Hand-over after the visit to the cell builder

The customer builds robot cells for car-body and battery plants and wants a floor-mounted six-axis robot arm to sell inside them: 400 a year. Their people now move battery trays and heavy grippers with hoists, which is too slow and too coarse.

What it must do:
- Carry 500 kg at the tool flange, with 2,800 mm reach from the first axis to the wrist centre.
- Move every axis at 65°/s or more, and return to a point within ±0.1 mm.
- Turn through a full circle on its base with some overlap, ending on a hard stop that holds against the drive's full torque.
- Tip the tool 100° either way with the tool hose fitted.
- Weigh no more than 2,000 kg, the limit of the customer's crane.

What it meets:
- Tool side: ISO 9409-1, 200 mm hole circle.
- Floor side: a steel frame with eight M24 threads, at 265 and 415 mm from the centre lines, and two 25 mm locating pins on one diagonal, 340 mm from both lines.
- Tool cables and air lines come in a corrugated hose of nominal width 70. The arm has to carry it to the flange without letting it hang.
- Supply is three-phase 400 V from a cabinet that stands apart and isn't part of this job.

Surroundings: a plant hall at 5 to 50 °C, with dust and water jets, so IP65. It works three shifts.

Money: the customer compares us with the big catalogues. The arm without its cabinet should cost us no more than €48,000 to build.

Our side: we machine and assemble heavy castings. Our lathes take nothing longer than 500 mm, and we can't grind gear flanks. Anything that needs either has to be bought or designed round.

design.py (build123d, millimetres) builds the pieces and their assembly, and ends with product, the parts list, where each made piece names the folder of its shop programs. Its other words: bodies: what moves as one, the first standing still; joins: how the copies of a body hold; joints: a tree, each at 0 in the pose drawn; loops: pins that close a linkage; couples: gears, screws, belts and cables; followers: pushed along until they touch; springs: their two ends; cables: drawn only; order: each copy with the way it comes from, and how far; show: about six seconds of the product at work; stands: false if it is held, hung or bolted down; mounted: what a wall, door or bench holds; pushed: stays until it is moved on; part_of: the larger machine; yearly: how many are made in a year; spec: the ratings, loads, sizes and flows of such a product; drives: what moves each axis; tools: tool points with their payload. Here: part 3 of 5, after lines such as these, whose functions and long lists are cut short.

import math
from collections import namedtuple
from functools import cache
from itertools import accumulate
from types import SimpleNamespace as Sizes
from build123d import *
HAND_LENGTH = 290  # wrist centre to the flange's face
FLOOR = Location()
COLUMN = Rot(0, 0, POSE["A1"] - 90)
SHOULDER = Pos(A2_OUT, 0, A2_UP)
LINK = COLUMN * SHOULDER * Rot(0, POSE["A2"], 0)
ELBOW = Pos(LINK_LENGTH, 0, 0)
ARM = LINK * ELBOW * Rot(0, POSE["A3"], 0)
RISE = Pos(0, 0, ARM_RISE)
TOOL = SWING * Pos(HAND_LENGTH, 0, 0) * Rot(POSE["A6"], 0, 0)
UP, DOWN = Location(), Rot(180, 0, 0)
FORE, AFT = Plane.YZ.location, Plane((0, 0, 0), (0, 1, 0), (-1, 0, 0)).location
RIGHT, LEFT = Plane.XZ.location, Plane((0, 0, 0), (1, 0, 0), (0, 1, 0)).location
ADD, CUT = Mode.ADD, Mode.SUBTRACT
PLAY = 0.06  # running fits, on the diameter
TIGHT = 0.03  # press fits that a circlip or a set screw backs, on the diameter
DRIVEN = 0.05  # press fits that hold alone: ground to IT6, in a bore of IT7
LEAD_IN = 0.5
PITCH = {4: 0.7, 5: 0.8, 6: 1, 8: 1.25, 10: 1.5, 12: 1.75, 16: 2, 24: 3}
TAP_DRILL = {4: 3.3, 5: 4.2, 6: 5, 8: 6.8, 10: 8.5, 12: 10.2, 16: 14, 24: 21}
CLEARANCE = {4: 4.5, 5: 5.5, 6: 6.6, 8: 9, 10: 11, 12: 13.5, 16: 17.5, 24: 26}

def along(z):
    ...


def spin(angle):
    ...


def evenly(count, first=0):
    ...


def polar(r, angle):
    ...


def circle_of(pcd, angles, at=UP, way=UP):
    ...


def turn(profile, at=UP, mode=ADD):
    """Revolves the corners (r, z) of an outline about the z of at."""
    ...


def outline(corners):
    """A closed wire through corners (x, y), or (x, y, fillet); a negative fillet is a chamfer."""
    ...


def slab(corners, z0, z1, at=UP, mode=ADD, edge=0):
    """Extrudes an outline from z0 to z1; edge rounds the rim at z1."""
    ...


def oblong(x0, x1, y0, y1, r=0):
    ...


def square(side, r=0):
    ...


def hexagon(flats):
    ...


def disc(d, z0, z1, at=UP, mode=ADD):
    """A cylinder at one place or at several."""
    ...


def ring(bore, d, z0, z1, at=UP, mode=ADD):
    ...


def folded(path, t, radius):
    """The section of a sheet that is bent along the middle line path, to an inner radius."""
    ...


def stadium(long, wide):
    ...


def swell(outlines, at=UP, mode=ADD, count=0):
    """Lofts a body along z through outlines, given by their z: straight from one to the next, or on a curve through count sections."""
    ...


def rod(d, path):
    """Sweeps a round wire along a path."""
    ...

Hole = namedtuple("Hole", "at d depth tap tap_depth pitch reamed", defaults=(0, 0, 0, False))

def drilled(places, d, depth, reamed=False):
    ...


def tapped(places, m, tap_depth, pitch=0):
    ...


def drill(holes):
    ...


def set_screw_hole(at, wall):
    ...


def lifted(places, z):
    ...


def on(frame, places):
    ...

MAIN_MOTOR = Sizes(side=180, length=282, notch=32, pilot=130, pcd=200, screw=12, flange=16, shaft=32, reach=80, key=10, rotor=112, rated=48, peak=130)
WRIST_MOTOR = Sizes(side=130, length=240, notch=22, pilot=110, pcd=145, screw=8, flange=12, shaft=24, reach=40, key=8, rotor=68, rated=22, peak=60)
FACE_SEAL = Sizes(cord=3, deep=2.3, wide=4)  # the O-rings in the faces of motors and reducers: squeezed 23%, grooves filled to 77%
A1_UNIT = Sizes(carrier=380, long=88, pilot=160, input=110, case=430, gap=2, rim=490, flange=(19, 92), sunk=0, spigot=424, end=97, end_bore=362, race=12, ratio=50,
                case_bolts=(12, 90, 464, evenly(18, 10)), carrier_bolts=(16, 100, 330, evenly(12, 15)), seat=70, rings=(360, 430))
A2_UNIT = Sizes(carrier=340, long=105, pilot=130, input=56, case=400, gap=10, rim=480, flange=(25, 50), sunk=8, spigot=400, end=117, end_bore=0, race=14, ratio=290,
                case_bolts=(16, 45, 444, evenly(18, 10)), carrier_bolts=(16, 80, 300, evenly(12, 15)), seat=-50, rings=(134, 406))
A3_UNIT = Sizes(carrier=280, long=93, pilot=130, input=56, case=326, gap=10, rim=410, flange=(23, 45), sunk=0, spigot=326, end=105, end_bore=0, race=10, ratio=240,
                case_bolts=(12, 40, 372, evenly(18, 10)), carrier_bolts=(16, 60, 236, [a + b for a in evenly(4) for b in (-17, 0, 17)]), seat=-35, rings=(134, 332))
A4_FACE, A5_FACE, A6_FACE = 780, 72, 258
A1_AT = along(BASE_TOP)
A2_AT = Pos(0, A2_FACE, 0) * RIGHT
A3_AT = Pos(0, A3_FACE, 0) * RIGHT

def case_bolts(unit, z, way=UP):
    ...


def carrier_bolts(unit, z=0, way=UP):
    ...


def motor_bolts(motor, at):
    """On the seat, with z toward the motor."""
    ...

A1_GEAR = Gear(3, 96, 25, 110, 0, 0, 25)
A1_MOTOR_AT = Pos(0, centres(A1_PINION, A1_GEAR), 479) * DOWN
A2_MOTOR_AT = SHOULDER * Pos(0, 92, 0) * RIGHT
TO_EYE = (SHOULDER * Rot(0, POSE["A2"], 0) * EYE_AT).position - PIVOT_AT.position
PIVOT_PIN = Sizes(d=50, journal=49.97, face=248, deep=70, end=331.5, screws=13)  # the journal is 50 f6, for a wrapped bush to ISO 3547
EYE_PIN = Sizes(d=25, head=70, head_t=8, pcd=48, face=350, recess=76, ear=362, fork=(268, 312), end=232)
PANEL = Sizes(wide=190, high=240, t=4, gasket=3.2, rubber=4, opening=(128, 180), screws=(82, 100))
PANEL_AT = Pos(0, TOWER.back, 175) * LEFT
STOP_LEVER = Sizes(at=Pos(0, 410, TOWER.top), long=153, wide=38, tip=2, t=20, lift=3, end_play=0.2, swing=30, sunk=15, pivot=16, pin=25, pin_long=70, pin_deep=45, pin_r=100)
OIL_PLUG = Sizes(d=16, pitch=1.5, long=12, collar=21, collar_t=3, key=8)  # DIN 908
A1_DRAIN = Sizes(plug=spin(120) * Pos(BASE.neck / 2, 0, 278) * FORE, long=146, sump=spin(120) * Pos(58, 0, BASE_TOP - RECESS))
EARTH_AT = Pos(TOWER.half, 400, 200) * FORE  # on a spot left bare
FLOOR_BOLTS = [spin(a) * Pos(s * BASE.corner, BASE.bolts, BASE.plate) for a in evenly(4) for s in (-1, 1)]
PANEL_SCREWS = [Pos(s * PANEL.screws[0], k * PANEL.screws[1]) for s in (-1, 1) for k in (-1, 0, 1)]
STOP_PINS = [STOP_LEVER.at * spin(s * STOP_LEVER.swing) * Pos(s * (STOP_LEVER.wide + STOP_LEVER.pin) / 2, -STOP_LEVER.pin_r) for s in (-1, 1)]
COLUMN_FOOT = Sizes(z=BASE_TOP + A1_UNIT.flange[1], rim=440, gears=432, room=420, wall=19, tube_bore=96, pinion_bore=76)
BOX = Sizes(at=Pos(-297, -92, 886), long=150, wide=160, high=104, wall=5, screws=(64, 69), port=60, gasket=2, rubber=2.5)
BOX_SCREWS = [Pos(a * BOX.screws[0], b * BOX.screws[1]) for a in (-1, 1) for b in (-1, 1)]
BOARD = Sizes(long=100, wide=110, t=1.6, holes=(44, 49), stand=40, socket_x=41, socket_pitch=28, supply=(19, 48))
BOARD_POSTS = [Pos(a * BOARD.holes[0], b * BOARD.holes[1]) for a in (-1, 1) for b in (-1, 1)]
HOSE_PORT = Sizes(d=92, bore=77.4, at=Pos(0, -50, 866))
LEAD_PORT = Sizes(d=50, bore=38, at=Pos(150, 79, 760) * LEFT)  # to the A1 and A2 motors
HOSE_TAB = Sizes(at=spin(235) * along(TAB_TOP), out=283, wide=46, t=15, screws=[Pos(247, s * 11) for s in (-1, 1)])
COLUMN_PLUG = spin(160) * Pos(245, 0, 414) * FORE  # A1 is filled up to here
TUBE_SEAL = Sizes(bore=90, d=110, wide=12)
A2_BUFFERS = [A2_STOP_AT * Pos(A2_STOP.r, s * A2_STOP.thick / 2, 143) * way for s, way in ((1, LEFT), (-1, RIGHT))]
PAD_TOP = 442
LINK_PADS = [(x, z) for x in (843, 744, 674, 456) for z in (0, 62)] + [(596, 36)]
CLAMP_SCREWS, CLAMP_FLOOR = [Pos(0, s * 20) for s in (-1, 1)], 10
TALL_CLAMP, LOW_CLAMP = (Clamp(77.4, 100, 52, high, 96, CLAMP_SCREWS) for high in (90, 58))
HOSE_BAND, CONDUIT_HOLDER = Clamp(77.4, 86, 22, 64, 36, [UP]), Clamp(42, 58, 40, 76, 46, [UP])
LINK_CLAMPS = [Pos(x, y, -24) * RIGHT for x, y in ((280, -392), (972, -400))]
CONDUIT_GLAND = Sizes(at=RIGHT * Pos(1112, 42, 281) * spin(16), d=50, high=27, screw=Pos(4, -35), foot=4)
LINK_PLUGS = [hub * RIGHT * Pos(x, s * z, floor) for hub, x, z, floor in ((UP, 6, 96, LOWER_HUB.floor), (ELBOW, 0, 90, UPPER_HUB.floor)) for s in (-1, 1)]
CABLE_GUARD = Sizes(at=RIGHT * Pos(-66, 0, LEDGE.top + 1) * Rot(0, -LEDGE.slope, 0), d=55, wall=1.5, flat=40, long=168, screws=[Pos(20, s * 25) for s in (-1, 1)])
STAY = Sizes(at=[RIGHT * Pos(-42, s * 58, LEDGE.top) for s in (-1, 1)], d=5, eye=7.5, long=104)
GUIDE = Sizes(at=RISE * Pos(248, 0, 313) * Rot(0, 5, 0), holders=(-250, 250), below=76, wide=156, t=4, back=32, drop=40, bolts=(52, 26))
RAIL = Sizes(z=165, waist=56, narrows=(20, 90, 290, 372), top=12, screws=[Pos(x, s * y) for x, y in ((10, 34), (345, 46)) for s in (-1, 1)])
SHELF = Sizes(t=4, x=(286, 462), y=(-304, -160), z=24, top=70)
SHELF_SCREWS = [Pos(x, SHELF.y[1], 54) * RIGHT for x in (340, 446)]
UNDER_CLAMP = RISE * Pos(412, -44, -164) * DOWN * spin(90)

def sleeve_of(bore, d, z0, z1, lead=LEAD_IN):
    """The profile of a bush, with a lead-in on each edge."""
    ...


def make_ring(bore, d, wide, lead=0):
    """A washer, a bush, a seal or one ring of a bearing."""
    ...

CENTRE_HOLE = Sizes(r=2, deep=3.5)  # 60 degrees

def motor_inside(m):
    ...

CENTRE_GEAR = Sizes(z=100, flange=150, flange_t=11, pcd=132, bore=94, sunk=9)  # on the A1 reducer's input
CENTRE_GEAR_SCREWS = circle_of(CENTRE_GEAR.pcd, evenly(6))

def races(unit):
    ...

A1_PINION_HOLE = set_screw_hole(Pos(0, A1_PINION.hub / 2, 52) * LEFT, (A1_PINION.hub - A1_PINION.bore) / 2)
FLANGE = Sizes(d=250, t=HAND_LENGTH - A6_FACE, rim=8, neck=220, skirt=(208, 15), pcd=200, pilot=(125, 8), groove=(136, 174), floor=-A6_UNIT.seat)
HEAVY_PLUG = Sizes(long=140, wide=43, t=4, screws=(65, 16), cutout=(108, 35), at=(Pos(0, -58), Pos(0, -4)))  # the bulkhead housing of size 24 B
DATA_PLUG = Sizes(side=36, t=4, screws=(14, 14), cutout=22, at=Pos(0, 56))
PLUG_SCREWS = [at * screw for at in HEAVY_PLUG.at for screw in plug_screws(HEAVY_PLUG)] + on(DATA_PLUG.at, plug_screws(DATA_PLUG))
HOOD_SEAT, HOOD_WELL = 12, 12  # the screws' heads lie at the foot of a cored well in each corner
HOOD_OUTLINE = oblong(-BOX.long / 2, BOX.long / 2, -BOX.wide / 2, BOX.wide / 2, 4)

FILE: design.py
HOOD_HOLES = drilled(lifted(BOX_SCREWS, HOOD_SEAT), CLEARANCE[6], HOOD_SEAT + 1)


def hood_room():
    """The hood's inside, which goes round the wells."""
    x, y, nx, ny = BOX.long / 2 - BOX.wall, BOX.wide / 2 - BOX.wall, BOX.screws[0] - 11, BOX.screws[1] - 11
    quarter = [(x, ny, 3), (nx, ny, 8), (nx, y, 3)]
    return [(a * u, b * v, k) for a, b in ((1, 1), (-1, 1), (-1, -1), (1, -1)) for u, v, k in quarter[::a * b]]


def hood_casting(stock=0):
    with BuildPart() as hood:
        slab(HOOD_OUTLINE, -stock, BOX.high, edge=3)
        slab(hood_room(), -10, BOX.high - BOX.wall, mode=CUT)
        disc(HOOD_WELL, HOOD_SEAT, BOX.high, BOX_SCREWS, CUT)
    return hood.part


def make_box_hood():
    with BuildPart() as hood:
        add(hood_casting())
        drill(HOOD_HOLES)
    return hood.part


def make_hood_gasket():
    with BuildPart() as gasket:
        slab(HOOD_OUTLINE, 0, BOX.rubber)
        slab(hood_room(), 0, BOX.rubber, mode=CUT)
        disc(CLEARANCE[6], 0, BOX.rubber, BOX_SCREWS, CUT)
    return gasket.part


RESOLVER_LEAD, DATA_CABLE = 7, 10
ENTRY_HOLES = circle_of(38, (120, 180, 240, 60, 0, 300))


def make_cable_entry():
    r = BOX.port / 2
    with BuildPart() as entry:
        turn([(0, 3), (r + 4, 3, -1), (r + 4, 0), (r + 0.75, 0), (r + 0.75, -22), (r - 1, -25), (0, -25)])
        disc(RESOLVER_LEAD, -25, 3, ENTRY_HOLES, CUT)
        disc(DATA_CABLE, -25, 3, mode=CUT)
    return entry.part


def make_resolver_board():
    with BuildPart() as board:
        slab(oblong(-BOARD.long / 2, BOARD.long / 2, -BOARD.wide / 2, BOARD.wide / 2, 4), 0, BOARD.t)
        disc(4.3, 0, BOARD.t, BOARD_POSTS, CUT)
    return board.part


STANDOFF_HOLE = tapped([along(BOARD.stand)], 4, 10)


def make_standoff():
    with BuildPart() as standoff:
        slab(hexagon(7), 0, BOARD.stand)
        disc(4, -8, 0)
        drill(STANDOFF_HOLE)
    return standoff.part


def make_cable_guard():
    """A tube along x, whose near end is pressed flat and lies on z = 0."""
    g = CABLE_GUARD
    wide, round_at, at = math.pi * (g.d - g.wall) / 2 + g.wall, g.flat + 1.2 * g.d, along(g.wall) * FORE
    with BuildPart() as guard:
        swell({0: stadium(wide, 2 * g.wall), g.flat: stadium(wide, 2 * g.wall), round_at: stadium(g.d + 0.1, g.d), g.long: stadium(g.d + 0.1, g.d)}, at)
        inner = stadium(g.d + 0.1 - 2 * g.wall, g.d - 2 * g.wall)
        swell({g.flat + 0.2: stadium(wide - 2 * g.wall, 0.1), round_at: inner, g.long: inner}, at, CUT)
        disc(CLEARANCE[8], 0, 2 * g.wall, g.screws, CUT)
    return guard.part


def make_wire_stay():
    """Its eye lies round z, on z = 0."""
    s = STAY
    with BuildPart() as stay:
        eye = Edge.make_circle(s.eye, Plane.XY.offset(s.d / 2), 90, 360)
        rod(s.d, Wire([Edge.make_line((s.long, s.eye, s.d / 2), eye @ 0), eye]))
    return stay.part


# ---------------------------------------------------------------- counterbalancer: z runs from the pivot to the eye, y is up
CYLINDER_EYE = Sizes(d=140, wide=82, flat=55, bush=(50, 55, 60))
BARREL = Sizes(d=80, bore=65, z=(CYLINDER_EYE.flat, 526))
MANIFOLD = Sizes(z=(476, 526), bore=BARREL.d + 0.2, hub=122, neck=34, waist=(63, 83, 7), boss=52, y=(-175, 140), gallery=8, ports=(108, -107, -147), port=18, pcd=100, spot=32)
BONDED_SEAL = 1.5  # its thickness, and the depth of the spot face that it lies in
GLAND = Sizes(flange=122, flange_t=24, spigot=14, nose=60, nose_long=12, seal=(36, 46, 7), o_ring=(60, 3), sunk=11)
# The piston's screw is tightened to 340 N m on bare metal; an O-ring round the rod keeps the oil out of the joint.
PISTON = Sizes(long=30, rear=-644, seal=(54, 65, 4.2), sunk=16, collar=48, collar_long=6, socket=8.5, cord=2, groove=(39.1, 2.7), land=1.5)  # from the eye
PISTON_FRONT = PISTON.rear + PISTON.long + PISTON.collar_long
ROD = Sizes(d=36, z=(PISTON_FRONT - PISTON.socket, -50), stud=44, pitch=2)
ROD_END_WIDE = 40  # over its spacer bushes; it floats in the fork, whose cheeks stay as cast
SEAL_LEAD = Sizes(angle=20, rod=2, barrel=2.5, blend=0.5)  # the seals' lead-ins to ISO 3601-2: their lengths on the rod's ends and in the barrel's mouth
SEAL_SLOPE = math.tan(math.radians(SEAL_LEAD.angle))
WELD = Sizes(bevel=6, vee=5, angle=60)  # ISO 9692-1: the barrel's bevel at the eye, and the V between barrel and manifold under the gland
VEE_SIDE = WELD.vee * math.tan(math.radians(WELD.angle / 2))
ACCUMULATOR = Sizes(d=132, long=167, stud=12)
PLATE = Sizes(d=72, t=8)
GALLERY_AT = sum(MANIFOLD.z) / 2
GLAND_SCREWS = circle_of(MANIFOLD.pcd, evenly(4, 45), along(MANIFOLD.z[1]))
ACCUMULATORS_AT = [Pos(0, y, MANIFOLD.z[front]) * (UP if front else DOWN) for y, front in zip(MANIFOLD.ports, (0, 0, 1))]
VALVE_AT, BURST_PLUG_AT = Pos(0, MANIFOLD.y[1], GALLERY_AT) * LEFT, Pos(0, MANIFOLD.y[0], GALLERY_AT) * RIGHT
FITTINGS_AT = [VALVE_AT, BURST_PLUG_AT]
MANIFOLD_PORTS = tapped(lifted(ACCUMULATORS_AT, -BONDED_SEAL), MANIFOLD.port, 14, 1.5) + tapped(lifted(FITTINGS_AT, -BONDED_SEAL), OIL_PLUG.d, 14, OIL_PLUG.pitch)
GLAND_THREADS = tapped(GLAND_SCREWS, 10, 25)
MANIFOLD_HOLES = MANIFOLD_PORTS + drilled([VALVE_AT], 12, 102) + drilled([BURST_PLUG_AT], 14, 137)
BREATHER = Sizes(at=Pos(0, BARREL.d / 2, BARREL.z[0] + 14) * LEFT, stud=6, high=32)  # on the piston's dry side
BARREL_HOLES = drilled([Pos(0, BARREL.d / 2 + 1, GALLERY_AT) * LEFT], MANIFOLD.gallery, BARREL.d + 2) + tapped([BREATHER.at], 8, 11)
ROD_HOLES = tapped([along(ROD.z[1])], 24, ROD.stud + 5, ROD.pitch) + tapped([along(ROD.z[0]) * DOWN], 16, 38)
PIVOT_SCREWS = [Pos(0, s * PIVOT_PIN.screws, PIVOT_PIN.end) for s in (-1, 1)]
PIVOT_PIN_HOLES = tapped(PIVOT_SCREWS, 8, 20)
EYE_PIN_HOLES = drilled(circle_of(EYE_PIN.pcd, evenly(4, 45), along(EYE_PIN.face + EYE_PIN.head_t)), CLEARANCE[6], EYE_PIN.head_t + 1)
GLAND_HOLES = drilled(lifted(GLAND_SCREWS, GLAND.flange_t), CLEARANCE[10], GLAND.flange_t + 1)


def cylinder_eye_profile():
    e = CYLINDER_EYE
    r, w = e.bush[1] / 2, e.wide / 2
    return [(r, 1 - w), (r + 1, -w), (e.d / 2 - 3, -w), (e.d / 2, 3 - w), (e.d / 2, w - 3), (e.d / 2 - 3, w), (r + 1, w), (r, w - 1)]


def make_cylinder_eye():
    e = CYLINDER_EYE
    with BuildPart() as eye:
        turn(cylinder_eye_profile())
        slab(oblong(e.flat, e.d, -e.d, e.d), -e.wide, e.wide, mode=CUT)
    return eye.part


def barrel_profile():
    (z0, z1), r, lead = BARREL.z, BARREL.bore / 2, SEAL_LEAD.barrel
    return [(r, z0), (BARREL.d / 2, z0, -WELD.bevel), (BARREL.d / 2, z1 - WELD.vee), (BARREL.d / 2 - VEE_SIDE, z1), (r + lead * SEAL_SLOPE, z1), (r, z1 - lead, SEAL_LEAD.blend)]


def make_barrel():
    with BuildPart() as barrel:
        turn(barrel_profile())
        drill(BARREL_HOLES)
    return barrel.part


def manifold_outline():
    """A round hub on the barrel, and on two slim necks the round bosses of the accumulators."""
    r, n, b, (y0, y1), (top, _, low) = MANIFOLD.hub / 2, MANIFOLD.neck / 2, MANIFOLD.boss / 2, MANIFOLD.y, MANIFOLD.ports
    half = [(n + 1, y0, 2), (n + 1, low - 20, 6), (b, low - 12, 22), (b, -95, 22), (n, -84, 10), (n, -r, 4), *((*polar(1.08 * r, a), r - 12) for a in (-45, 0, 45)), (n, r, 4),
            (n, top - 24, 10), (b, top - 12, 24), (b, top + 12, 24), (n + 1, top + 22, 6), (n + 1, y1, 2)]
    return half + [(-x, y, k) for x, y, k in half[::-1]]


def make_manifold():
    (z0, z1), (y0, y1, deep), r = MANIFOLD.z, MANIFOLD.waist, MANIFOLD.bore / 2
    with BuildPart() as manifold:
        slab(manifold_outline(), z0, z1)
        for a in (0, 180):
            for z in (z0, z1 - deep):
                slab(oblong(-MANIFOLD.hub, MANIFOLD.hub, y0, y1), z, z + deep, spin(a), CUT)
        turn([(0, z0), (r, z0), (r, z1 - WELD.vee), (r + VEE_SIDE, z1), (0, z1)], mode=CUT)
        disc(MANIFOLD.spot, -BONDED_SEAL, 0, ACCUMULATORS_AT + FITTINGS_AT, CUT)
        drill(MANIFOLD_HOLES + GLAND_THREADS)
    return manifold.part


GLAND_SEAL_AT, GLAND_RING_AT = BARREL.z[1] + 8, BARREL.z[1] - 7


def gland_profile():
    g, z, rod, r = GLAND, BARREL.z[1], (ROD.d + 0.1) / 2, (BARREL.bore - PLAY) / 2
    top, seal, ring_floor = z + g.flange_t, g.seal[1] / 2, BARREL.bore / 2 - 2.4
    return [(rod, z - g.spigot + 1), (rod + 1, z - g.spigot), (r - 1, z - g.spigot), (r, z - g.spigot + 1), (r, GLAND_RING_AT - 2), (ring_floor, GLAND_RING_AT - 2), (ring_floor, GLAND_RING_AT + 2),
            (r, GLAND_RING_AT + 2), (r, z), (g.flange / 2 - 1, z), (g.flange / 2, z + 1), (g.flange / 2, top - 1), (g.flange / 2 - 1, top), (g.nose / 2, top), (g.nose / 2, top + g.nose_long - 1),
            (g.nose / 2 - 1, top + g.nose_long), (rod + 1, top + g.nose_long), (rod, top + g.nose_long - 1), (rod, GLAND_SEAL_AT + 8), (seal, GLAND_SEAL_AT + 8), (seal, GLAND_SEAL_AT), (rod, GLAND_SEAL_AT)]

def make_gland():
    with BuildPart() as gland:
        turn(gland_profile())
        disc(CLEARANCE[10], -GLAND.flange_t, 0, [h.at for h in GLAND_HOLES], CUT)
        disc(18, -GLAND.sunk, 0, [h.at for h in GLAND_HOLES], CUT)
    return gland.part


PISTON_SEAL_AT = PISTON.rear + 20
PISTON_GROOVE = (PISTON_FRONT - PISTON.land - PISTON.groove[1], PISTON_FRONT - PISTON.land)


def piston_profile():
    z0, z1, r, floor, hole = PISTON.rear, PISTON.rear + PISTON.long, (BARREL.bore - 0.1) / 2, PISTON.seal[0] / 2, CLEARANCE[16] / 2
    socket = (ROD.d + PLAY) / 2  # centres it on the rod
    collar, ring_floor, (g0, g1) = PISTON.collar / 2, PISTON.groove[0] / 2, PISTON_GROOVE
    return [(13, z0), (r - 1.5, z0), (r, z0 + 1.5), (r, PISTON_SEAL_AT), (floor, PISTON_SEAL_AT), (floor, PISTON_SEAL_AT + 5), (r, PISTON_SEAL_AT + 5), (r, z1 - 1.5), (r - 1.5, z1),
            (collar, z1), (collar, PISTON_FRONT), (socket + LEAD_IN, PISTON_FRONT), (socket, PISTON_FRONT - LEAD_IN), (socket, g1), (ring_floor, g1), (ring_floor, g0),
            (socket, g0), (socket, ROD.z[0]), (hole, ROD.z[0]), (hole, z0 + PISTON.sunk), (13, z0 + PISTON.sunk)]


def make_piston():
    with BuildPart() as piston:
        turn(piston_profile())
    return piston.part


def make_piston_seal():
    bore, d, wide = PISTON.seal
    return make_ring(bore, d + 1.4, wide)


def make_pivot_bush():
    _, d, wide = CYLINDER_EYE.bush
    return make_ring(PIVOT_PIN.journal + PLAY, d, wide, 0.3)


def piston_rod_profile():
    (z0, z1), r, lead = ROD.z, ROD.d / 2, SEAL_LEAD.rod
    tip = r - lead * SEAL_SLOPE
    return [(0, z0), (tip, z0), (r, z0 + lead, SEAL_LEAD.blend), (r, z1 - lead, SEAL_LEAD.blend), (tip, z1), (0, z1)]


def make_piston_rod():
    with BuildPart() as rod:
        turn(piston_rod_profile())
        drill(ROD_HOLES)
    return rod.part


def make_rod_end():
    half = ROD_END_WIDE / 2
    with BuildPart() as end:
        turn([(0, ROD.z[1] - ROD.stud), (12, ROD.z[1] - ROD.stud), (12, ROD.z[1]), (ROD.d / 2, ROD.z[1]), (ROD.d / 2, ROD.z[1] + 8), (12, -22), (0, -22)])
        turn([(0, -half), (17, -half), (17, -14), (31, -14, -2), (31, 14, -2), (17, 14), (17, half), (0, half)], FORE)
        disc(EYE_PIN.d, -half, half, FORE, CUT)
    return end.part


BELLOWS = (BARREL.z[1] + GLAND.flange_t, round(TO_EYE.length) - 84)


def make_bellows():
    """Eight folds that taper from the gland's nose to the rod. They unfold to 500 mm, of which the stroke takes 455."""
    (z0, z1), crests, nose, rod = BELLOWS, (60, 60, 60, 54, 50, 46, 43, 40), GLAND.nose / 2, ROD.d / 2
    first, last = z0 + GLAND.nose_long, z1 - 8
    step = (last - first) / len(crests)
    folds = [(r, first + (k + 0.5) * step) for k, r in enumerate(crests)]
    outside = [p for r, z in folds for p in ((rod + 5, z - step / 2 + 0.6), (r, z - 1.2), (r, z + 1.2), (rod + 5, z + step / 2 - 0.6))]
    inside = [p for r, z in folds for p in ((rod + 2.5, z - step / 2 + 2.4), (r - 2, z), (rod + 2.5, z + step / 2 - 2.4))]
    with BuildPart() as bellows:
        turn([(nose - 0.5, z0), (nose + 4, z0), (nose + 4, first), *outside[1:], (rod + 3, last), (rod + 3, z1), (rod, z1), (rod, last - 2), *inside[:0:-1], (nose - 0.5, first + 2)])
    return bellows.part


def make_band_clamp():
    r = GLAND.nose / 2 + 4
    with BuildPart() as clamp:
        ring(2 * r, 2 * r + 1.6, 0, 8)
        slab(oblong(-10, 10, r + 0.4, r + 9, 2), 0, 8)
    return clamp.part


def make_accumulator():
    a = ACCUMULATOR
    r, neck, top = a.d / 2, 16, a.long - 5
    with BuildPart() as vessel:
        turn([(0, neck), (r, neck, r), (r, top, r), (0, top)])
        turn([(0, -a.stud), (MANIFOLD.port / 2, -a.stud), (MANIFOLD.port / 2, 0), (15, 0), (15, neck + 8), (12, top - 8), (12, a.long, -1.5), (0, a.long)])
        slab(hexagon(36), 2, 14)
        turn([(0, -a.stud), (4, -a.stud), (4, neck + 6), (32, neck + 15), (r - 6, neck + 50), (r - 6, top - 50), (32, top - 15), (0, top - 6)], mode=CUT)
    return vessel.part


def make_fill_valve():
    with BuildPart() as valve:
        turn([(0, -OIL_PLUG.long), (OIL_PLUG.d / 2, -OIL_PLUG.long), (OIL_PLUG.d / 2, 0), (7, 0), (7, 20), (10, 20), (10, 38, 2), (0, 38)])
        slab(hexagon(22), 0, 10)
    return valve.part


def make_breather():
    b = BREATHER
    with BuildPart() as breather:
        turn([(0, -b.stud), (4, -b.stud), (4, 0), (6, 0), (6, b.high - 8), (4, b.high), (0, b.high)])
        slab(hexagon(13), 0, 8)
    return breather.part


def pivot_pin_profile():
    p, r, journal = PIVOT_PIN, PIVOT_PIN.d / 2, PIVOT_PIN.journal / 2
    return [(0, p.face - p.deep), (r - 1.5, p.face - p.deep), (r + DRIVEN / 2, p.face - p.deep + 1.5), (r + DRIVEN / 2, p.face), (journal, p.face), (journal, p.end - 1), (r - 1, p.end), (0, p.end)]


def make_pivot_pin():
    with BuildPart() as pin:
        turn(pivot_pin_profile())
        drill(PIVOT_PIN_HOLES)
    return pin.part


def make_retaining_plate():
    with BuildPart() as plate:
        disc(PLATE.d, 0, PLATE.t)
        disc(CLEARANCE[8], 0, PLATE.t, lifted(PIVOT_SCREWS, -PIVOT_PIN.end), CUT)
    return plate.part


def eye_pin_profile():
    p, r = EYE_PIN, (EYE_PIN.d - PLAY) / 2
    return [(0, p.end + CENTRE_HOLE.deep), (CENTRE_HOLE.r, p.end), (r - 1.5, p.end), (r, p.end + 1.5), (r, p.face), (p.head / 2, p.face), (p.head / 2, p.face + p.head_t - 1), (p.head / 2 - 1, p.face + p.head_t), (0, p.face + p.head_t)]


def make_eye_pin():
    with BuildPart() as pin:
        turn(eye_pin_profile())
        drill(EYE_PIN_HOLES)
    return pin.part


# ---------------------------------------------------------------- the tool hose's fittings
HOSE = Sizes(d=78, pitch=12, rib=4, bore=60, sides=18)  # NW 70
SHEATH = Sizes(d=42, pitch=8, rib=2.4, bore=35, sides=14)  # the cable set's conduit, NW 36
SHELF_CLAMP, SHELF_HOLDER = (Pos(x, y, SHELF.z) * DOWN * spin(90) for x, y in ((414, -276), (318, -232)))
GUIDE_TUBE = Sizes(d=100, wall=3, half=275)
END_HOLDER = Sizes(up=152, side=98, half=56, clamp=(27, 22), lid=20, base=38, plate=4, ball=124, ball_at=-78, cap=(86, 66))
END_AT = Pos(A6_FACE - HAND_LENGTH + FLANGE.rim - 10, 0, 152 + END_HOLDER.up)  # on the post, from the flange's face


def straight(at, *steps):
    """Points on the x of at."""
    return [tuple((at * Pos(x, 0, 0)).position) for x in steps]


def held(at, clamp, way=1):
    """The hose's line through a clamp."""
    return straight(at * along(clamp.high), *(way * k * clamp.wide / 2 for k in (-1.1, -0.4, 0.4, 1.1)))


COLUMN_SPAN = [*straight(HOSE_PORT.at * Rot(0, -90, 0), -26, -10, 10, 26), (-18, -60, 950), (-80, -100, 994), (-176, -190, 1003), (-274, -258, 984), (-320, -326, 903), (-271, -402, 769), (-196, -428, 660),
               (30, -436, 620), (160, -442, 622), (300, -450, 628)]
LINK_SPAN = [(-30, -478, 16), (50, -480, -6), (140, -481, -20), *held(LINK_CLAMPS[0], TALL_CLAMP), (400, -484, -14), (510, -490, 34), (645, -493, 58), (770, -492, 36), (865, -490, -6), *held(LINK_CLAMPS[1], TALL_CLAMP),
             (1060, -486, -19), (1160, -472, 8), (1325, -468, 25), (1413, -466, -73), (1436, -450, -170), (1440, -438, -226)]
ARM_SPAN = [(414, -334, -34), *held(SHELF_CLAMP, LOW_CLAMP, -1), (414, -212, -42), (413, -186, -68), (412, -166, -116), (412, -144, -176), (412, -106, -218), *held(RISE.inverse() * UNDER_CLAMP, HOSE_BAND, -1),
            (404, 34, -224), (358, 112, -176), (262, 192, -66), (60, 214, 110), (-186, 180, 216), (-346, 72, 306), (-250, 0, 353),
            *straight(RISE.inverse() * GUIDE.at, *range(-360, 361, 90)), (700, 0, 276), (760, 2, 273)]  # from the arm's axis
FLANGE_SPAN = [(-345, 28, 266), (-290, 54, 278), (-225, 84, 296), *straight(END_AT * Pos(0, END_HOLDER.side), -140, -120, -100)]
CONDUIT_SPAN = [*straight(CONDUIT_GLAND.at * along(CONDUIT_GLAND.high), 0, 14, 28), (1250, -330, 76), (1322, -338, 60), (1348, -340, 44), (1371, -340, 22), (1403, -340, -44), (1404, -334, -150), (1400, -328, -190)]
WEAR_RING = Sizes(at=Plane(CONDUIT_SPAN[5], z_dir=Vector(CONDUIT_SPAN[6]) - CONDUIT_SPAN[4]).location, d=54, wide=26)
LID_SCREWS = [Pos(0, s * (TALL_CLAMP.d / 2 + 3)) for s in (-1, 1)]
LID_LUG = 14
HOSE_PLATE = Sizes(t=5, x=(585, 636, 654, 756), z=(-97, -33, -20, 148), screws=[Pos(*LINK_PADS[k]) for k in (2, 4)])
WING = Sizes(t=5, x=644, out=556, inner=385, z=(30, 102, 228, 286))
HOOP = Sizes(d=10, x=650, z=(-6, 112), high=107, radius=22)
BRACKET = Sizes(t=6, radius=8, wide=44, lift=22, path=[(234, 3), (278, 3), (380, 82), (466, 82)])  # from the tab's spacers
HOSE_EYE = Sizes(r=428, t=12, wide=110, high=58, hole=80, screws=18)
HOSE_EYE_AT = Pos(HOSE_EYE.r, 0, BRACKET.path[-1][1] + BRACKET.t / 2)
HOSE_EYE_SCREWS = [Pos(s * HOSE_EYE.screws, 0) * DOWN for s in (-1, 1)]
HOSE_EYE_HOLES = tapped([Pos(s * HOSE_EYE.screws, 0, HOSE_EYE.t / 2) * RIGHT for s in (-1, 1)], 6, 12)
SPACER = Sizes(d=16, bore=8.4, long=BRACKET.lift)
BOW_POSTS = [Pos(404, -66), Pos(246, -44)]
HOLDER = Sizes(t=50, foot=80, ledge=14, screws=67, ear=(72, 80), top=63, pocket=(46, 50, 73, 17), recess=(57, -22, 11.5))
TRUMPET = Sizes(mouth=121, out=40, spigot=20, bore=82)
# At each end one screw goes through holder, tube and trumpet, and takes the spring's thrust
LOCK_SCREW_AT = Pos(0, HOLDER.top, HOLDER.t / 2 - TRUMPET.spigot / 2) * LEFT
HOLDER_HOLES = drilled([Pos(s * HOLDER.screws, -GUIDE.below, 0) * RIGHT for s in (-1, 1)], CLEARANCE[8], HOLDER.ledge + 1) + set_screw_hole(LOCK_SCREW_AT * along(0.5), 14)
GUIDE_TUBE_HOLES = drilled([Pos(0, GUIDE_TUBE.d / 2 + 1, s * (GUIDE_TUBE.half - TRUMPET.spigot / 2)) * LEFT for s in (-1, 1)], 6.2, 7)
TRUMPET_HOLES = drilled([Pos(0, GUIDE_TUBE.d / 2, -TRUMPET.spigot / 2) * LEFT], 6.2, 12)
RETURN_SPRING = Sizes(wire=6, outer=92, coils=18, free=578)  # it draws the hose back with 110 N, and with 460 N after 300 mm
COLLAR = Sizes(d=93.6, long=30)
FLANGE_CLAMP = Sizes(t=20, out=136, ear=162, ear_high=22, slit=1.5, screws=147, post=152, lug=208, at=TOOL * Pos(A6_FACE - HAND_LENGTH + FLANGE.rim - 20, 0, 0) * FORE)
CLAMP_BOLTS = [Pos(s * FLANGE_CLAMP.screws, FLANGE_CLAMP.ear_high, FLANGE_CLAMP.t / 2) * LEFT for s in (-1, 1)]
POST_AT = Pos(0, FLANGE_CLAMP.post, FLANGE_CLAMP.t / 2) * LEFT
UPPER_CLAMP_HOLES = drilled(CLAMP_BOLTS, CLEARANCE[8], FLANGE_CLAMP.ear_high)
LOWER_CLAMP_HOLES = [Hole(at * along(FLANGE_CLAMP.slit - FLANGE_CLAMP.ear_high) * DOWN, TAP_DRILL[8], FLANGE_CLAMP.ear_high + 4, 8, FLANGE_CLAMP.ear_high + 1, PITCH[8]) for at in CLAMP_BOLTS]
POST = Sizes(d=30, long=250)
END_SCREWS = [Pos(s * 20, 0, s * 12) * RIGHT for s in (-1, 1)]
END_HOLES = tapped(lifted(END_SCREWS, -END_HOLDER.base - END_HOLDER.plate), 6, 14)


def clamp_ring(c, z):
    half = c.wide / 2
    turn([(0, -half), (c.d / 2, -half, -1.5), (c.d / 2, half, -1.5), (0, half)], along(z) * FORE)


def lid_holes(c):
    return tapped(lifted(LID_SCREWS, c.high), 6, 14)


def clamp_body(c, lidded):
    """A plain foot with the ring, or a ribbed one with the ring's lower half. The foot's screws go in through the bore."""
    half, side = c.wide / 2, c.foot / 2
    with BuildPart() as clamp:
        slab(oblong(2 - half, half - 2, -side, side, 3), 0, c.high - 6)
        if lidded:
            for s in (-1, 1):
                slab(oblong(8 - half, half - 8, s * side - 12, s * side + 12, 3), 0, c.high - 34, mode=CUT)
        clamp_ring(c, c.high)
        if lidded:
            slab(oblong(-12, 12, -c.d / 2 - 10, c.d / 2 + 10, 5), c.high - 20, c.high)
            slab(square(2 * c.d), c.high, c.high + c.d, mode=CUT)
            drill(lid_holes(c))
        disc(c.bore, -c.wide, c.wide, along(c.high) * FORE, CUT)
        disc(CLEARANCE[8], 0, CLAMP_FLOOR, c.screws, CUT)
        disc(14, CLAMP_FLOOR, c.high + c.d, c.screws, CUT)
    return clamp.part


def make_clamp_lid():
    c = TALL_CLAMP
    with BuildPart() as lid:
        clamp_ring(c, 0)
        slab(square(2 * c.d), -c.d, 0, mode=CUT)
        slab(oblong(-12, 12, -c.d / 2 - 10, c.d / 2 + 10, 5), 0, LID_LUG)
        slab(oblong(-c.wide / 2 + 2, -6, -20, 20, 3), 30, c.d / 2 + 5)  # its catch for a wear ring
        disc(c.bore, -c.wide, c.wide, FORE, CUT)
        disc(CLEARANCE[6], 0, LID_LUG, LID_SCREWS, CUT)
        disc(11.5, LID_LUG, c.d, LID_SCREWS, CUT)
    return lid.part


def make_conduit_gland():
    """The conduit is held in its nut; it lies along x, at z = 27."""
    g, grip = CONDUIT_GLAND, SHEATH.d / 2 - 0.2
    with BuildPart() as gland:
        slab(oblong(-12, 16, g.screw.position.Y - 8, 8, 3), 0, g.foot)
        turn([(0, -16), (g.d / 2 - 2, -16), (g.d / 2 - 2, 2), (g.d / 2, 2), (g.d / 2, 26, -1.5), (0, 26)], along(g.high) * FORE)
        turn([(0, -16), (SHEATH.bore / 2, -16), (SHEATH.bore / 2, -0.5), (grip, -0.5), (grip, 26), (0, 26)], along(g.high) * FORE, CUT)
        disc(CLEARANCE[6], 0, g.foot, g.screw, CUT)
    return gland.part


def hose_wall(line, radii, sides):
    """Sections at even steps along a line; a short cone leads from each to the plane of the next."""
    steps = len(radii) - 1
    planes = [Plane(line @ (k / steps), z_dir=line % (k / steps)) for k in range(steps + 1)]
    sections = [[planes[0].from_local_coords(polar(radii[0], a)) for a in evenly(sides)]]
    for a, b, r, s in zip(planes, planes[1:], radii, radii[1:]):
        ways = [b.origin - a.origin + (p - a.origin) * (s / r - 1) for p in sections[-1]]
        sections.append([p + go * (b.origin - p).dot(b.z_dir) / go.dot(b.z_dir) for p, go in zip(sections[-1], ways)])
    return sections


def corrugated(path, hose=HOSE):
    """A length of hose as it lies, along a spline through path. Its ribs are drawn with flat facets, and its bore with six sides"""
    line = Edge.make_spline([Vector(*p) for p in path], [Vector(*b) - Vector(*a) for a, b in (path[:2], path[-2:])])
    outside = hose_wall(line, [hose.d / 2, hose.d / 2 - hose.rib] * round(line.length / hose.pitch) + [hose.d / 2], hose.sides)
    inside = hose_wall(line, [hose.bore / 2] * round(line.length / 30), 6)
    with BuildPart() as part:
        walls = [Face(Wire.make_polygon([a[k - 1], a[k], b[k], b[k - 1]])) for wall in (outside, inside) for a, b in zip(wall, wall[1:]) for k in range(len(a))]
        add(Solid(Shell([*walls, *(Face(Wire.make_polygon(outside[k]), [Wire.make_polygon(inside[k])]) for k in (0, -1))])))
    return part.part


def make_conduit():
    w = WEAR_RING
    with BuildPart() as conduit:
        add(corrugated(CONDUIT_SPAN, SHEATH))
        turn(sleeve_of(SHEATH.bore + 0.6, w.d, -w.wide / 2, w.wide / 2, 3), w.at)
    return conduit.part


def make_hose_plate():
    (x0, x1, x2, x3), (z0, z1, z2, z3) = HOSE_PLATE.x, HOSE_PLATE.z
    with BuildPart() as plate:
        slab([(x0, z0, 10), (x3, z0, 10), (x3, z3, 10), (x1, z3, 2), (x1, z2, 4), (x2, z2, 5), (x2, z1, 5), (x0, z1, 10)], 0, HOSE_PLATE.t)
        disc(CLEARANCE[8], 0, HOSE_PLATE.t, HOSE_PLATE.screws, CUT)
        disc(HOOP.d + 0.2, 0, HOSE_PLATE.t, [Pos(HOOP.x, z) for z in HOOP.z], CUT)
    return plate.part


def make_hose_wing():
    """x is to the robot's right, and y toward the link arm's back."""
    root, (z0, z1, z2, z3), edge = PAD_TOP + HOSE_PLATE.t, WING.z, HOSE_PLATE.z[-1] + 2
    with BuildPart() as wing:
        slab([(root, z1), (WING.out - 16, z1, 42), (WING.out - 16, z0, 4), (WING.out, z0, 4), (WING.out, z2, 22), (WING.inner, z3, 10), (WING.inner, edge + 10, 8), (root, edge)], 0, WING.t)
    return wing.part


def make_hose_hoop():
    """It stands on the plate's underside, in the plane x = 0."""
    h, (z0, z1) = HOOP, HOOP.z
    with BuildPart() as hoop:
        rod(h.d, FORE * Wire(outline([(z0, 0), (z0, h.high, h.radius), (z1, h.high, h.radius), (z1, 0)]).order_edges()[:-1]))
    return hoop.part


SHELF_PATH = [(SHELF.y[0], SHELF.z + SHELF.t / 2), (SHELF.y[1] - SHELF.t / 2, SHELF.z + SHELF.t / 2), (SHELF.y[1] - SHELF.t / 2, SHELF.top)]
SHELF_HOLES = on(SHELF_CLAMP, LOW_CLAMP.screws) + [SHELF_HOLDER]


def make_hose_shelf():
    with BuildPart() as shelf:
        slab(folded(SHELF_PATH, SHELF.t, SHELF.t), *SHELF.x, FORE)
        disc(CLEARANCE[8], -SHELF.t, SHELF.t, SHELF_SCREWS + SHELF_HOLES, CUT)
    return shelf.part


def make_hose_bracket():
    b = BRACKET
    with BuildPart() as bracket:
        slab(folded(b.path, b.t, b.radius), -b.wide / 2, b.wide / 2, RIGHT)
        disc(CLEARANCE[8], 0, b.t, HOSE_TAB.screws, CUT)
        disc(CLEARANCE[6], 0, b.t, on(HOSE_EYE_AT, HOSE_EYE_SCREWS), CUT)
    return bracket.part


def hose_eye_blank():
    h = HOSE_EYE
    with BuildPart() as eye:
        slab([(-h.wide / 2, 0), (h.wide / 2, 0), (h.wide / 2, h.high + h.wide / 2, h.wide / 2 - 2), (-h.wide / 2, h.high + h.wide / 2, h.wide / 2 - 2)], 0, h.t)
        disc(h.hole, 0, h.t, Pos(0, h.high), CUT)
    return eye.part


def make_hose_eye():
    with BuildPart() as eye:
        add(hose_eye_blank())
        drill(HOSE_EYE_HOLES)
    return eye.part


# The guide stands on two angles, which are bolted to the uprights of a rail on the arm.
FEET_AT = [RISE.inverse() * GUIDE.at * Pos(x, 0, -GUIDE.below) for x in GUIDE.holders]
FOOT_PATH = [(HOLDER.t / 2, -GUIDE.t / 2), (-GUIDE.back, -GUIDE.t / 2), (-GUIDE.back, -GUIDE.drop)]
HOLDER_SCREWS = [Pos(0, s * HOLDER.screws, -GUIDE.t) * DOWN for s in (-1, 1)]
FOOT_BOLTS = [Pos(GUIDE.t / 2 - GUIDE.back, s * GUIDE.bolts[0], -GUIDE.bolts[1]) * FORE for s in (-1, 1)]


def make_guide_foot():
    with BuildPart() as foot:
        slab(folded(FOOT_PATH, GUIDE.t, GUIDE.t), -GUIDE.wide / 2, GUIDE.wide / 2, RIGHT)
        disc(CLEARANCE[8], -GUIDE.t, 0, HOLDER_SCREWS + FOOT_BOLTS, CUT)
    return foot.part


def upright(foot):
    """The top and the corner of the rail's upright behind a foot, as (x, z)."""
    top, down = (foot * Pos(-GUIDE.back - GUIDE.t, 0, -RAIL.top)).position, -Axis(foot).direction
    corner = top + down * (RAIL.z + GUIDE.t / 2 - top.Z) / down.Z
    return [(top.X, top.Z), (corner.X, corner.Z)]


RAIL_PATH = upright(FEET_AT[0]) + upright(FEET_AT[1])[::-1]


def rail_outline(x0, x1):
    half = [(x0, GUIDE.wide / 2, 0), *((x, y, 60) for x, y in zip(RAIL.narrows, (GUIDE.wide / 2, RAIL.waist, RAIL.waist, GUIDE.wide / 2))), (x1, GUIDE.wide / 2, 0)]
    return [(x, -y, r) for x, y, r in half] + half[::-1]


def make_guide_rail():
    with BuildPart() as rail:
        slab(folded(RAIL_PATH, GUIDE.t, GUIDE.t), -GUIDE.wide, GUIDE.wide, RIGHT)
        slab(rail_outline(-100, 500), 0, 300, mode=Mode.INTERSECT)
        disc(CLEARANCE[8], RAIL.z, RAIL.z + GUIDE.t, RAIL.screws + BOW_POSTS, CUT)
        disc(CLEARANCE[8], -3 * GUIDE.t, 0, [a * b for a in FEET_AT for b in FOOT_BOLTS], CUT)
    return rail.part


def make_guide_bow():
    """A curved bracket under the tube, to which the tool's spare leads are tied."""
    with BuildPart() as bow:
        slab([(418, -52, 8), (418, -106, 22), (370, -116, 100), (236, -72, 10), (172, 18, 6), (192, 32, 6), (266, -38, 10), (282, -66, 24), (362, -90, 60), (390, -84, 8), (390, -52, 8)], 0, GUIDE.t)
        disc(CLEARANCE[8], 0, GUIDE.t, BOW_POSTS, CUT)
    return bow.part


def holder_outline():
    h, low = HOLDER, -GUIDE.below
    half = [(16, low + 12, 30), (36, low), (h.foot, low, 2), (h.foot, low + h.ledge, 6), (66, -20, 30), (64, 16, 60), (58, 40, 12), (*h.ear, 3), (32, h.ear[1], 4), (11, h.top, 8)]
    return half + [(-c[0], *c[1:]) for c in half[::-1]]


def holder_pockets():
    """In each side: the hollow of the ear and the recess for the foot's nut, as their floor's distance from the middle and their outline."""
    (floor, y0, y1, half), (wall, top, wide) = HOLDER.pocket, HOLDER.recess
    return [(floor, oblong(y0, y1, -half, half, 6.5)), (wall, oblong(HOLDER.ledge - GUIDE.below, top, -wide, wide, 6.5))]


def make_guide_holder():
    with BuildPart() as holder:
        slab(holder_outline(), -HOLDER.t / 2, HOLDER.t / 2)
        disc(GUIDE_TUBE.d - 0.08, -HOLDER.t, HOLDER.t, mode=CUT)
        for side in (FORE, AFT):
            for floor, corners in holder_pockets():
                slab(corners, floor, HOLDER.foot, side, CUT)
        drill(HOLDER_HOLES)
    return holder.part


def make_guide_tube():
    g = GUIDE_TUBE
    with BuildPart() as tube:
        ring(g.d - 2 * g.wall, g.d, -g.half, g.half)
        drill(GUIDE_TUBE_HOLES)
    return tube.part


def trumpet_profile():
    t, r = TRUMPET, GUIDE_TUBE.d / 2 - GUIDE_TUBE.wall + 0.04
    return [(t.bore / 2, -t.spigot), (r - 1, -t.spigot), (r, 1 - t.spigot), (r, 0), (GUIDE_TUBE.d / 2, 0), (GUIDE_TUBE.d / 2, 14, 20), (t.mouth / 2, t.out - 7), (t.mouth / 2, t.out - 2),
            (t.mouth / 2 - 2, t.out), (t.mouth / 2 - 6, t.out), (t.bore / 2, 14, 30)]


def make_trumpet():
    with BuildPart() as trumpet:
        turn(trumpet_profile())
        drill(TRUMPET_HOLES)
    return trumpet.part


SPRING_FITTED = 2 * (GUIDE_TUBE.half - TRUMPET.spigot) - COLLAR.long


def make_return_spring():
    s = RETURN_SPRING
    with BuildPart() as spring:
        ring(s.outer - 2 * s.wire, s.outer, 0, SPRING_FITTED)
    return spring.part


def flange_clamp_blank(post):
    c, r = FLANGE_CLAMP, FLANGE.neck / 2
    with BuildPart() as half:
        disc(2 * c.out, 0, c.t)
        slab(oblong(-c.ear, c.ear, -c.ear_high, c.ear_high, 4), 0, c.t)
        if post:
            slab([(-52, 120), (52, 120), (24, c.lug, 4), (-24, c.lug, 4)], 0, c.t)
            slab(oblong(-POST.d / 2, POST.d / 2, c.post, c.lug + 1), 0, c.t, mode=CUT)
        disc(2 * r, 0, c.t, mode=CUT)
        slab(oblong(-200, 200, -200, c.slit), 0, c.t, mode=CUT)
    return half.part


def make_upper_clamp():
    with BuildPart() as half:
        add(flange_clamp_blank(True))
        drill(UPPER_CLAMP_HOLES)
    return half.part


def make_lower_clamp():
    with BuildPart() as half:
        add(flange_clamp_blank(False))
        drill(LOWER_CLAMP_HOLES)
    return half.part


def make_hose_post():
    with BuildPart() as post:
        disc(POST.d, 0, POST.long)
    return post.part


def post_clamp_half(y0, y1):
    """x points out of the flange; the post runs along z."""
    x, z = END_HOLDER.clamp
    with BuildPart() as half:
        slab(oblong(-x, x, y0, y1, 3), -z, z)
        for s in (-1, 1):
            slab(oblong(y0, y1, -2, 2), s * (x - 3), s * x, FORE, CUT)
        disc(POST.d, -z, z, mode=CUT)
        disc(CLEARANCE[6], -60, 60, END_SCREWS, CUT)
    return half.part


def make_holder_plate():
    """It lies between the post's clamp and the end holder; y runs along the post."""
    h = END_HOLDER
    with BuildPart() as plate:
        slab(oblong(-h.clamp[0] - 5, h.clamp[0] + 5, -h.half + 6, h.half - 6, 5), 0, h.plate)
        disc(CLEARANCE[6], 0, h.plate, on(RIGHT.inverse(), END_SCREWS), CUT)
    return plate.part


def make_end_holder():
    h, y = END_HOLDER, END_HOLDER.side
    with BuildPart() as holder:
        slab([(y - h.half, -h.half + 6), (y + h.half, -h.half + 6, -18), (y + h.half, h.half - 6, -18), (y - h.half, h.half - 6)], -30, 28, FORE)
        slab([(y - h.half, -h.half), (y + h.half, -h.half, -22), (y + h.half, h.half, -22), (y - h.half, h.half)], 28, 32, FORE)
        for z in (-h.half, h.half - 14):
            slab(oblong(-16, 20, y - h.half + 24, y + 20, 3), z, z + 14, mode=CUT)
        disc(HOSE.bore, -30, 32, Pos(0, y) * FORE, CUT)
        drill(END_HOLES)
    return holder.part


def make_end_cap():
    d, top = END_HOLDER.cap
    with BuildPart() as cap:
        turn([(d / 2 - 4, 32), (d / 2 + 3, 32), (d / 2 + 3, 44, -1), (d / 2, 44), (d / 2, top, 5), (0, top), (0, top - 4), (d / 2 - 4, top - 4)])
    return cap.part


def make_ball_sleeve():
    """The hose's end is pushed into its tight socket."""
    h, r, grip = END_HOLDER, END_HOLDER.ball / 2, HOSE.d / 2 - 0.7
    with BuildPart() as ball:
        turn([(0, h.ball_at - r), (r, h.ball_at - r, r), (r, h.ball_at + r, r), (0, h.ball_at + r)])
        slab(square(4 * r), -30, 0, mode=CUT)
        turn([(0, -150), (grip + 10, -150), (grip, -118), (grip, -99), (HOSE.bore / 2, -99), (HOSE.bore / 2, -30), (0, -30)], mode=CUT)
    return ball.part


# ---------------------------------------------------------------- putting it together
# Every screw is of grade 12.9 (8.8 on covers and brackets), and is set in medium threadlocker; oil plugs and the tapped holes that reach oil, in thread sealant.
# The wrist cover's joint has room for no groove, and is closed with a film of anaerobic flange sealant, which is not drawn
# Seals, needle cups, the wrapped bush and the dowels are drawn at their nominal size; the oversize that they are sold with makes their press fit
COPIES, BODIES, JOINS = {}, {"base": []}, []
GROMMETS = {"Hose grommet": HOSE_PORT, "Lead grommet": LEAD_PORT}
WASHER = {8: 1.6, 16: 3}  # ISO 7089: thickness


def fit(piece, body, *places):
    """Enters copies of a piece on a body, and gives their names."""
    first = len(COPIES.setdefault(piece, []))
    COPIES[piece] += places
    names = [f"{piece}-{first + k + 1}" for k in range(len(places))]
    BODIES.setdefault(body, []).extend(names)
    return names


def way(at):
    return [round(c, 9) for c in Axis(at).direction]


def point(at):
    return [round(c, 4) for c in at.position]


def join(how, names, *others):
    JOINS.extend([name, other, how] for name in names for other in others)
    return names


def first(copies):
    return {"put": copies}


def put(copies, at, travel):
    """They come along the z of at; from its other side if travel is negative."""
    return {"put": copies, "from": way(at if travel > 0 else at * DOWN), "travel": abs(travel)}


def put_by(copies, *moves):
    return {"put": copies, "path": [[travel * c for c in way(at)] for at, travel in moves]}


def group(name, steps, at, travel):
    return [{"group": name, "steps": steps}, put([f"@{name}"], at, travel)]


def screw_in(piece, body, places, travel=None):
    return put(fit(piece, body, *places), places[0], travel or int(piece.split("x")[-1]) + 2)


def motor(size, name, on_body, at, sockets):
    """The parts of one motor; sockets turns its housing."""
    i = motor_inside({"Main": MAIN_MOTOR, "Wrist": WRIST_MOTOR}[size])
    fixed = [copy for part in ("housing", "stator", "brake", "resolver") for copy in fit(f"{size} motor {part}", on_body, at * spin(sockets))]
    return (fit(f"{size} motor rotor", f"{name} motor", at) + fixed + fit(f"{size} motor bearing", on_body, *(at * along(z) for z in i.bearings))
            + fit(f"{size} motor O-ring", on_body, at * along(-FACE_SEAL.deep / 2)))


def set_screw(body, at, hole):
    return screw_in("Set screw M6x8", body, [at * hole[0].at * along(TIGHT / 2)])


def motor_screws(m, body, at):
    return screw_in("Screw M12x35" if m is MAIN_MOTOR else "Screw M8x30", body, lifted(motor_bolts(m, at), m.flange), m.length + 40)


def reducer(name, unit, carrier, case, shaft):
    """The parts of one reducer, each as (body, place)."""
    body, at = case
    return (fit(f"{name} reducer carrier", *carrier) + fit(f"{name} reducer case", *case) + fit(f"{name} reducer input", *shaft)
            + fit(f"{name} main bearing", body, *(at * along(z) for z in races(unit))) + fit(f"{name} output seal", body, at * along(unit.gap))
            + fit(f"{name} carrier O-ring", carrier[0], carrier[1] * along(FACE_SEAL.deep / 2)) + fit(f"{name} case O-ring", body, at * along(unit.flange[1] - FACE_SEAL.deep / 2)))


def carrier_screws(unit, body, at, name="Screw", washer=0):
    m, long = unit.carrier_bolts[:2]
    return screw_in(f"{name} M{m}x{long}", body, on(at, carrier_bolts(unit, unit.seat - washer, UP if unit.seat > 0 else DOWN)))


def case_screws(unit, body, at):
    m, long = unit.case_bolts[:2]
    return screw_in(f"Painted screw M{m}x{long}", body, on(at, case_bolts(unit, unit.flange[0] + unit.sunk, DOWN)))


def from_the_side(step, centre, reach):
    """The screws of a step, where something stands over them: each comes in by reach toward the axis of centre, and then goes home."""
    steps = []
    for name in step["put"]:
        piece, _, number = name.rpartition("-")
        out = centre.inverse() * COPIES[piece][int(number) - 1]
        radial = centre * spin(math.degrees(math.atan2(out.position.Y, out.position.X))) * FORE
        steps.append({"put": [name], "path": [[step["travel"] * c for c in step["from"]], [reach * c for c in way(radial)]]})
    return steps


def bearing(name, inner, outer, at, shaft, seat):
    """Both rings of a ball bearing, each pressed on what is named for it."""
    rings = fit(f"Bearing {name} inner", inner, at), fit(f"Bearing {name} outer", outer, at)
    return join("press", rings[0], *filter(None, [shaft])) + join("press", rings[1], seat)


def key(piece, body, at, away):
    return put_by(fit(piece, body, at), (at * FORE, 5), (at, away))


def plug_in(piece, body, places):
    return [screw_in(piece, body, [at], 22) for at in places]

def base_steps():
    lever, panel, a1 = STOP_LEVER.at, PANEL_AT * along(PANEL.gasket), COLUMN * A1_AT
    face = panel * along(PANEL.t)
    return [
        first(fit("Base", "base", FLOOR)),
        put(fit("Washer 24", "base", *FLOOR_BOLTS), UP, 10), screw_in("Floor bolt M24", "base", lifted(FLOOR_BOLTS, 4), 40),
        put(join("press", fit("Cable tube", "base", FLOOR), "Base-1"), UP, 60),
        put(reducer("A1", A1_UNIT, ("base", A1_AT), ("column", a1), ("A1 input", a1)), UP, 190), carrier_screws(A1_UNIT, "base", A1_AT),
        put(fit("Centre gear", "A1 input", a1 * along(CENTRE_GEAR.z)), UP, 80),
        screw_in("Screw M8x25", "A1 input", on(a1 * along(CENTRE_GEAR.z + A1_GEAR.long - CENTRE_GEAR.sunk), CENTRE_GEAR_SCREWS)),
        put(join("press", fit("Dowel 25x70", "base", *lifted(STOP_PINS, -STOP_LEVER.pin_deep)), "Base-1"), UP, 50),
        put(fit("Washer 16", "base", lever), UP, 30), put(fit("Stop lever", "stop lever", lever * along(STOP_LEVER.lift)), UP, 90),
        put(fit("Shim ring", "base", lever * along(STOP_LEVER.lift + STOP_LEVER.t + STOP_LEVER.end_play)), UP, 10), screw_in("Shoulder screw 16x40", "base", [lever * along(-STOP_LEVER.sunk)], 65),
        put(fit("Panel gasket", "base", PANEL_AT), PANEL_AT, 10), put(fit("Connector panel", "base", panel), PANEL_AT, 10),
        screw_in("Screw M6x16", "base", on(face, PANEL_SCREWS)),
        put(fit("Heavy socket", "base", *on(face, HEAVY_PLUG.at)) + fit("Data socket", "base", face * DATA_PLUG.at), face, 30),
        screw_in("Screw M4x8", "base", on(face * along(HEAVY_PLUG.t), PLUG_SCREWS)),
        put(fit("Washer 8", "base", EARTH_AT), EARTH_AT, 5), screw_in("Earth bolt M8x16", "base", [EARTH_AT * along(WASHER[8])]), *plug_in("Oil plug", "base", [A1_DRAIN.plug]),
    ]


def column_steps():
    a1, box = COLUMN * A1_MOTOR_AT, COLUMN * BOX.at
    pinion, hood = a1 * spin(9) * along(MAIN_MOTOR.reach - 2) * DOWN, box * along(BOX.gasket)
    return [
        *group("column", [first(fit("Column", "column", COLUMN)),
                          put(join("press", fit("Tube seal", "column", COLUMN * along(COLUMN_FOOT.gears + TUBE_SEAL.wide) * DOWN), "Column-1"), UP, -60)], UP, 120),
        *from_the_side(case_screws(A1_UNIT, "column", COLUMN * A1_AT), FLOOR, 17),
        *group("A1 drive", [first(motor("Main", "A1", "column", a1 * spin(9), 171)),
                            put(join("press", fit("A1 pinion", "A1 motor", pinion), "Main motor rotor-1"), a1, 80), set_screw("A1 motor", pinion, A1_PINION_HOLE)], UP, 120),
        motor_screws(MAIN_MOTOR, "column", a1),
        *plug_in("Oil plug", "column", [COLUMN * COLUMN_PLUG]), *plug_in("Buffer", "column", on(COLUMN, A2_BUFFERS)),
        *(put(join("snap", fit(name, "column", COLUMN * port.at), "Column-1"), COLUMN * port.at, 35) for name, port in GROMMETS.items()),
        put(join("press", fit("Cable entry", "column", box), "Column-1"), box, 30),
        screw_in("Standoff M4x40", "column", on(box, BOARD_POSTS), 10), put(fit("Resolver board", "column", box * along(BOARD.stand)), UP, 10),
        screw_in("Screw M4x8", "column", on(box * along(BOARD.stand + BOARD.t), BOARD_POSTS)),
        put(fit("Hood gasket", "column", box), UP, 60), put(fit("Box hood", "column", hood), UP, 80), screw_in("Screw M6x25", "column", on(hood * along(HOOD_SEAT), BOX_SCREWS), 120),
    ]


def link_steps():
    a2, a2_motor, a3 = COLUMN * SHOULDER * A2_AT, COLUMN * A2_MOTOR_AT, ARM * A3_AT
    guard, stays = LINK * CABLE_GUARD.at, on(LINK, STAY.at)
    return [
        *group("link arm", [first(fit("Link arm", "link arm", LINK)),
                            put(reducer("A2", A2_UNIT, ("column", a2), ("link arm", LINK * A2_AT), ("A2 motor", a2)), a2, -80), case_screws(A2_UNIT, "link arm", LINK * A2_AT),
                            put(reducer("A3", A3_UNIT, ("arm", a3), ("link arm", LINK * ELBOW * A3_AT), ("A3 motor", a3)), a3, -80), case_screws(A3_UNIT, "link arm", LINK * ELBOW * A3_AT),
                            screw_in("Oil plug", "link arm", on(LINK, LINK_PLUGS), 200),
                            put(fit("Wire stay", "link arm", *stays), a2, 200), put(fit("Washer 8", "link arm", *lifted(stays, STAY.d)), a2, 200),
                            screw_in("Screw M8x20", "link arm", lifted(stays, STAY.d + WASHER[8]), 200),
                            put_by(fit("Cable guard", "link arm", guard), (guard, 14), (guard * AFT, 30), (guard, 250)),
                            screw_in("Bright screw M8x16", "link arm", on(guard, lifted(CABLE_GUARD.screws, 2 * CABLE_GUARD.wall)), 200)], a2, 200),
        carrier_screws(A2_UNIT, "column", a2), put(motor("Main", "A2", "column", a2_motor, 90), a2, -140), motor_screws(MAIN_MOTOR, "column", a2_motor),
    ]
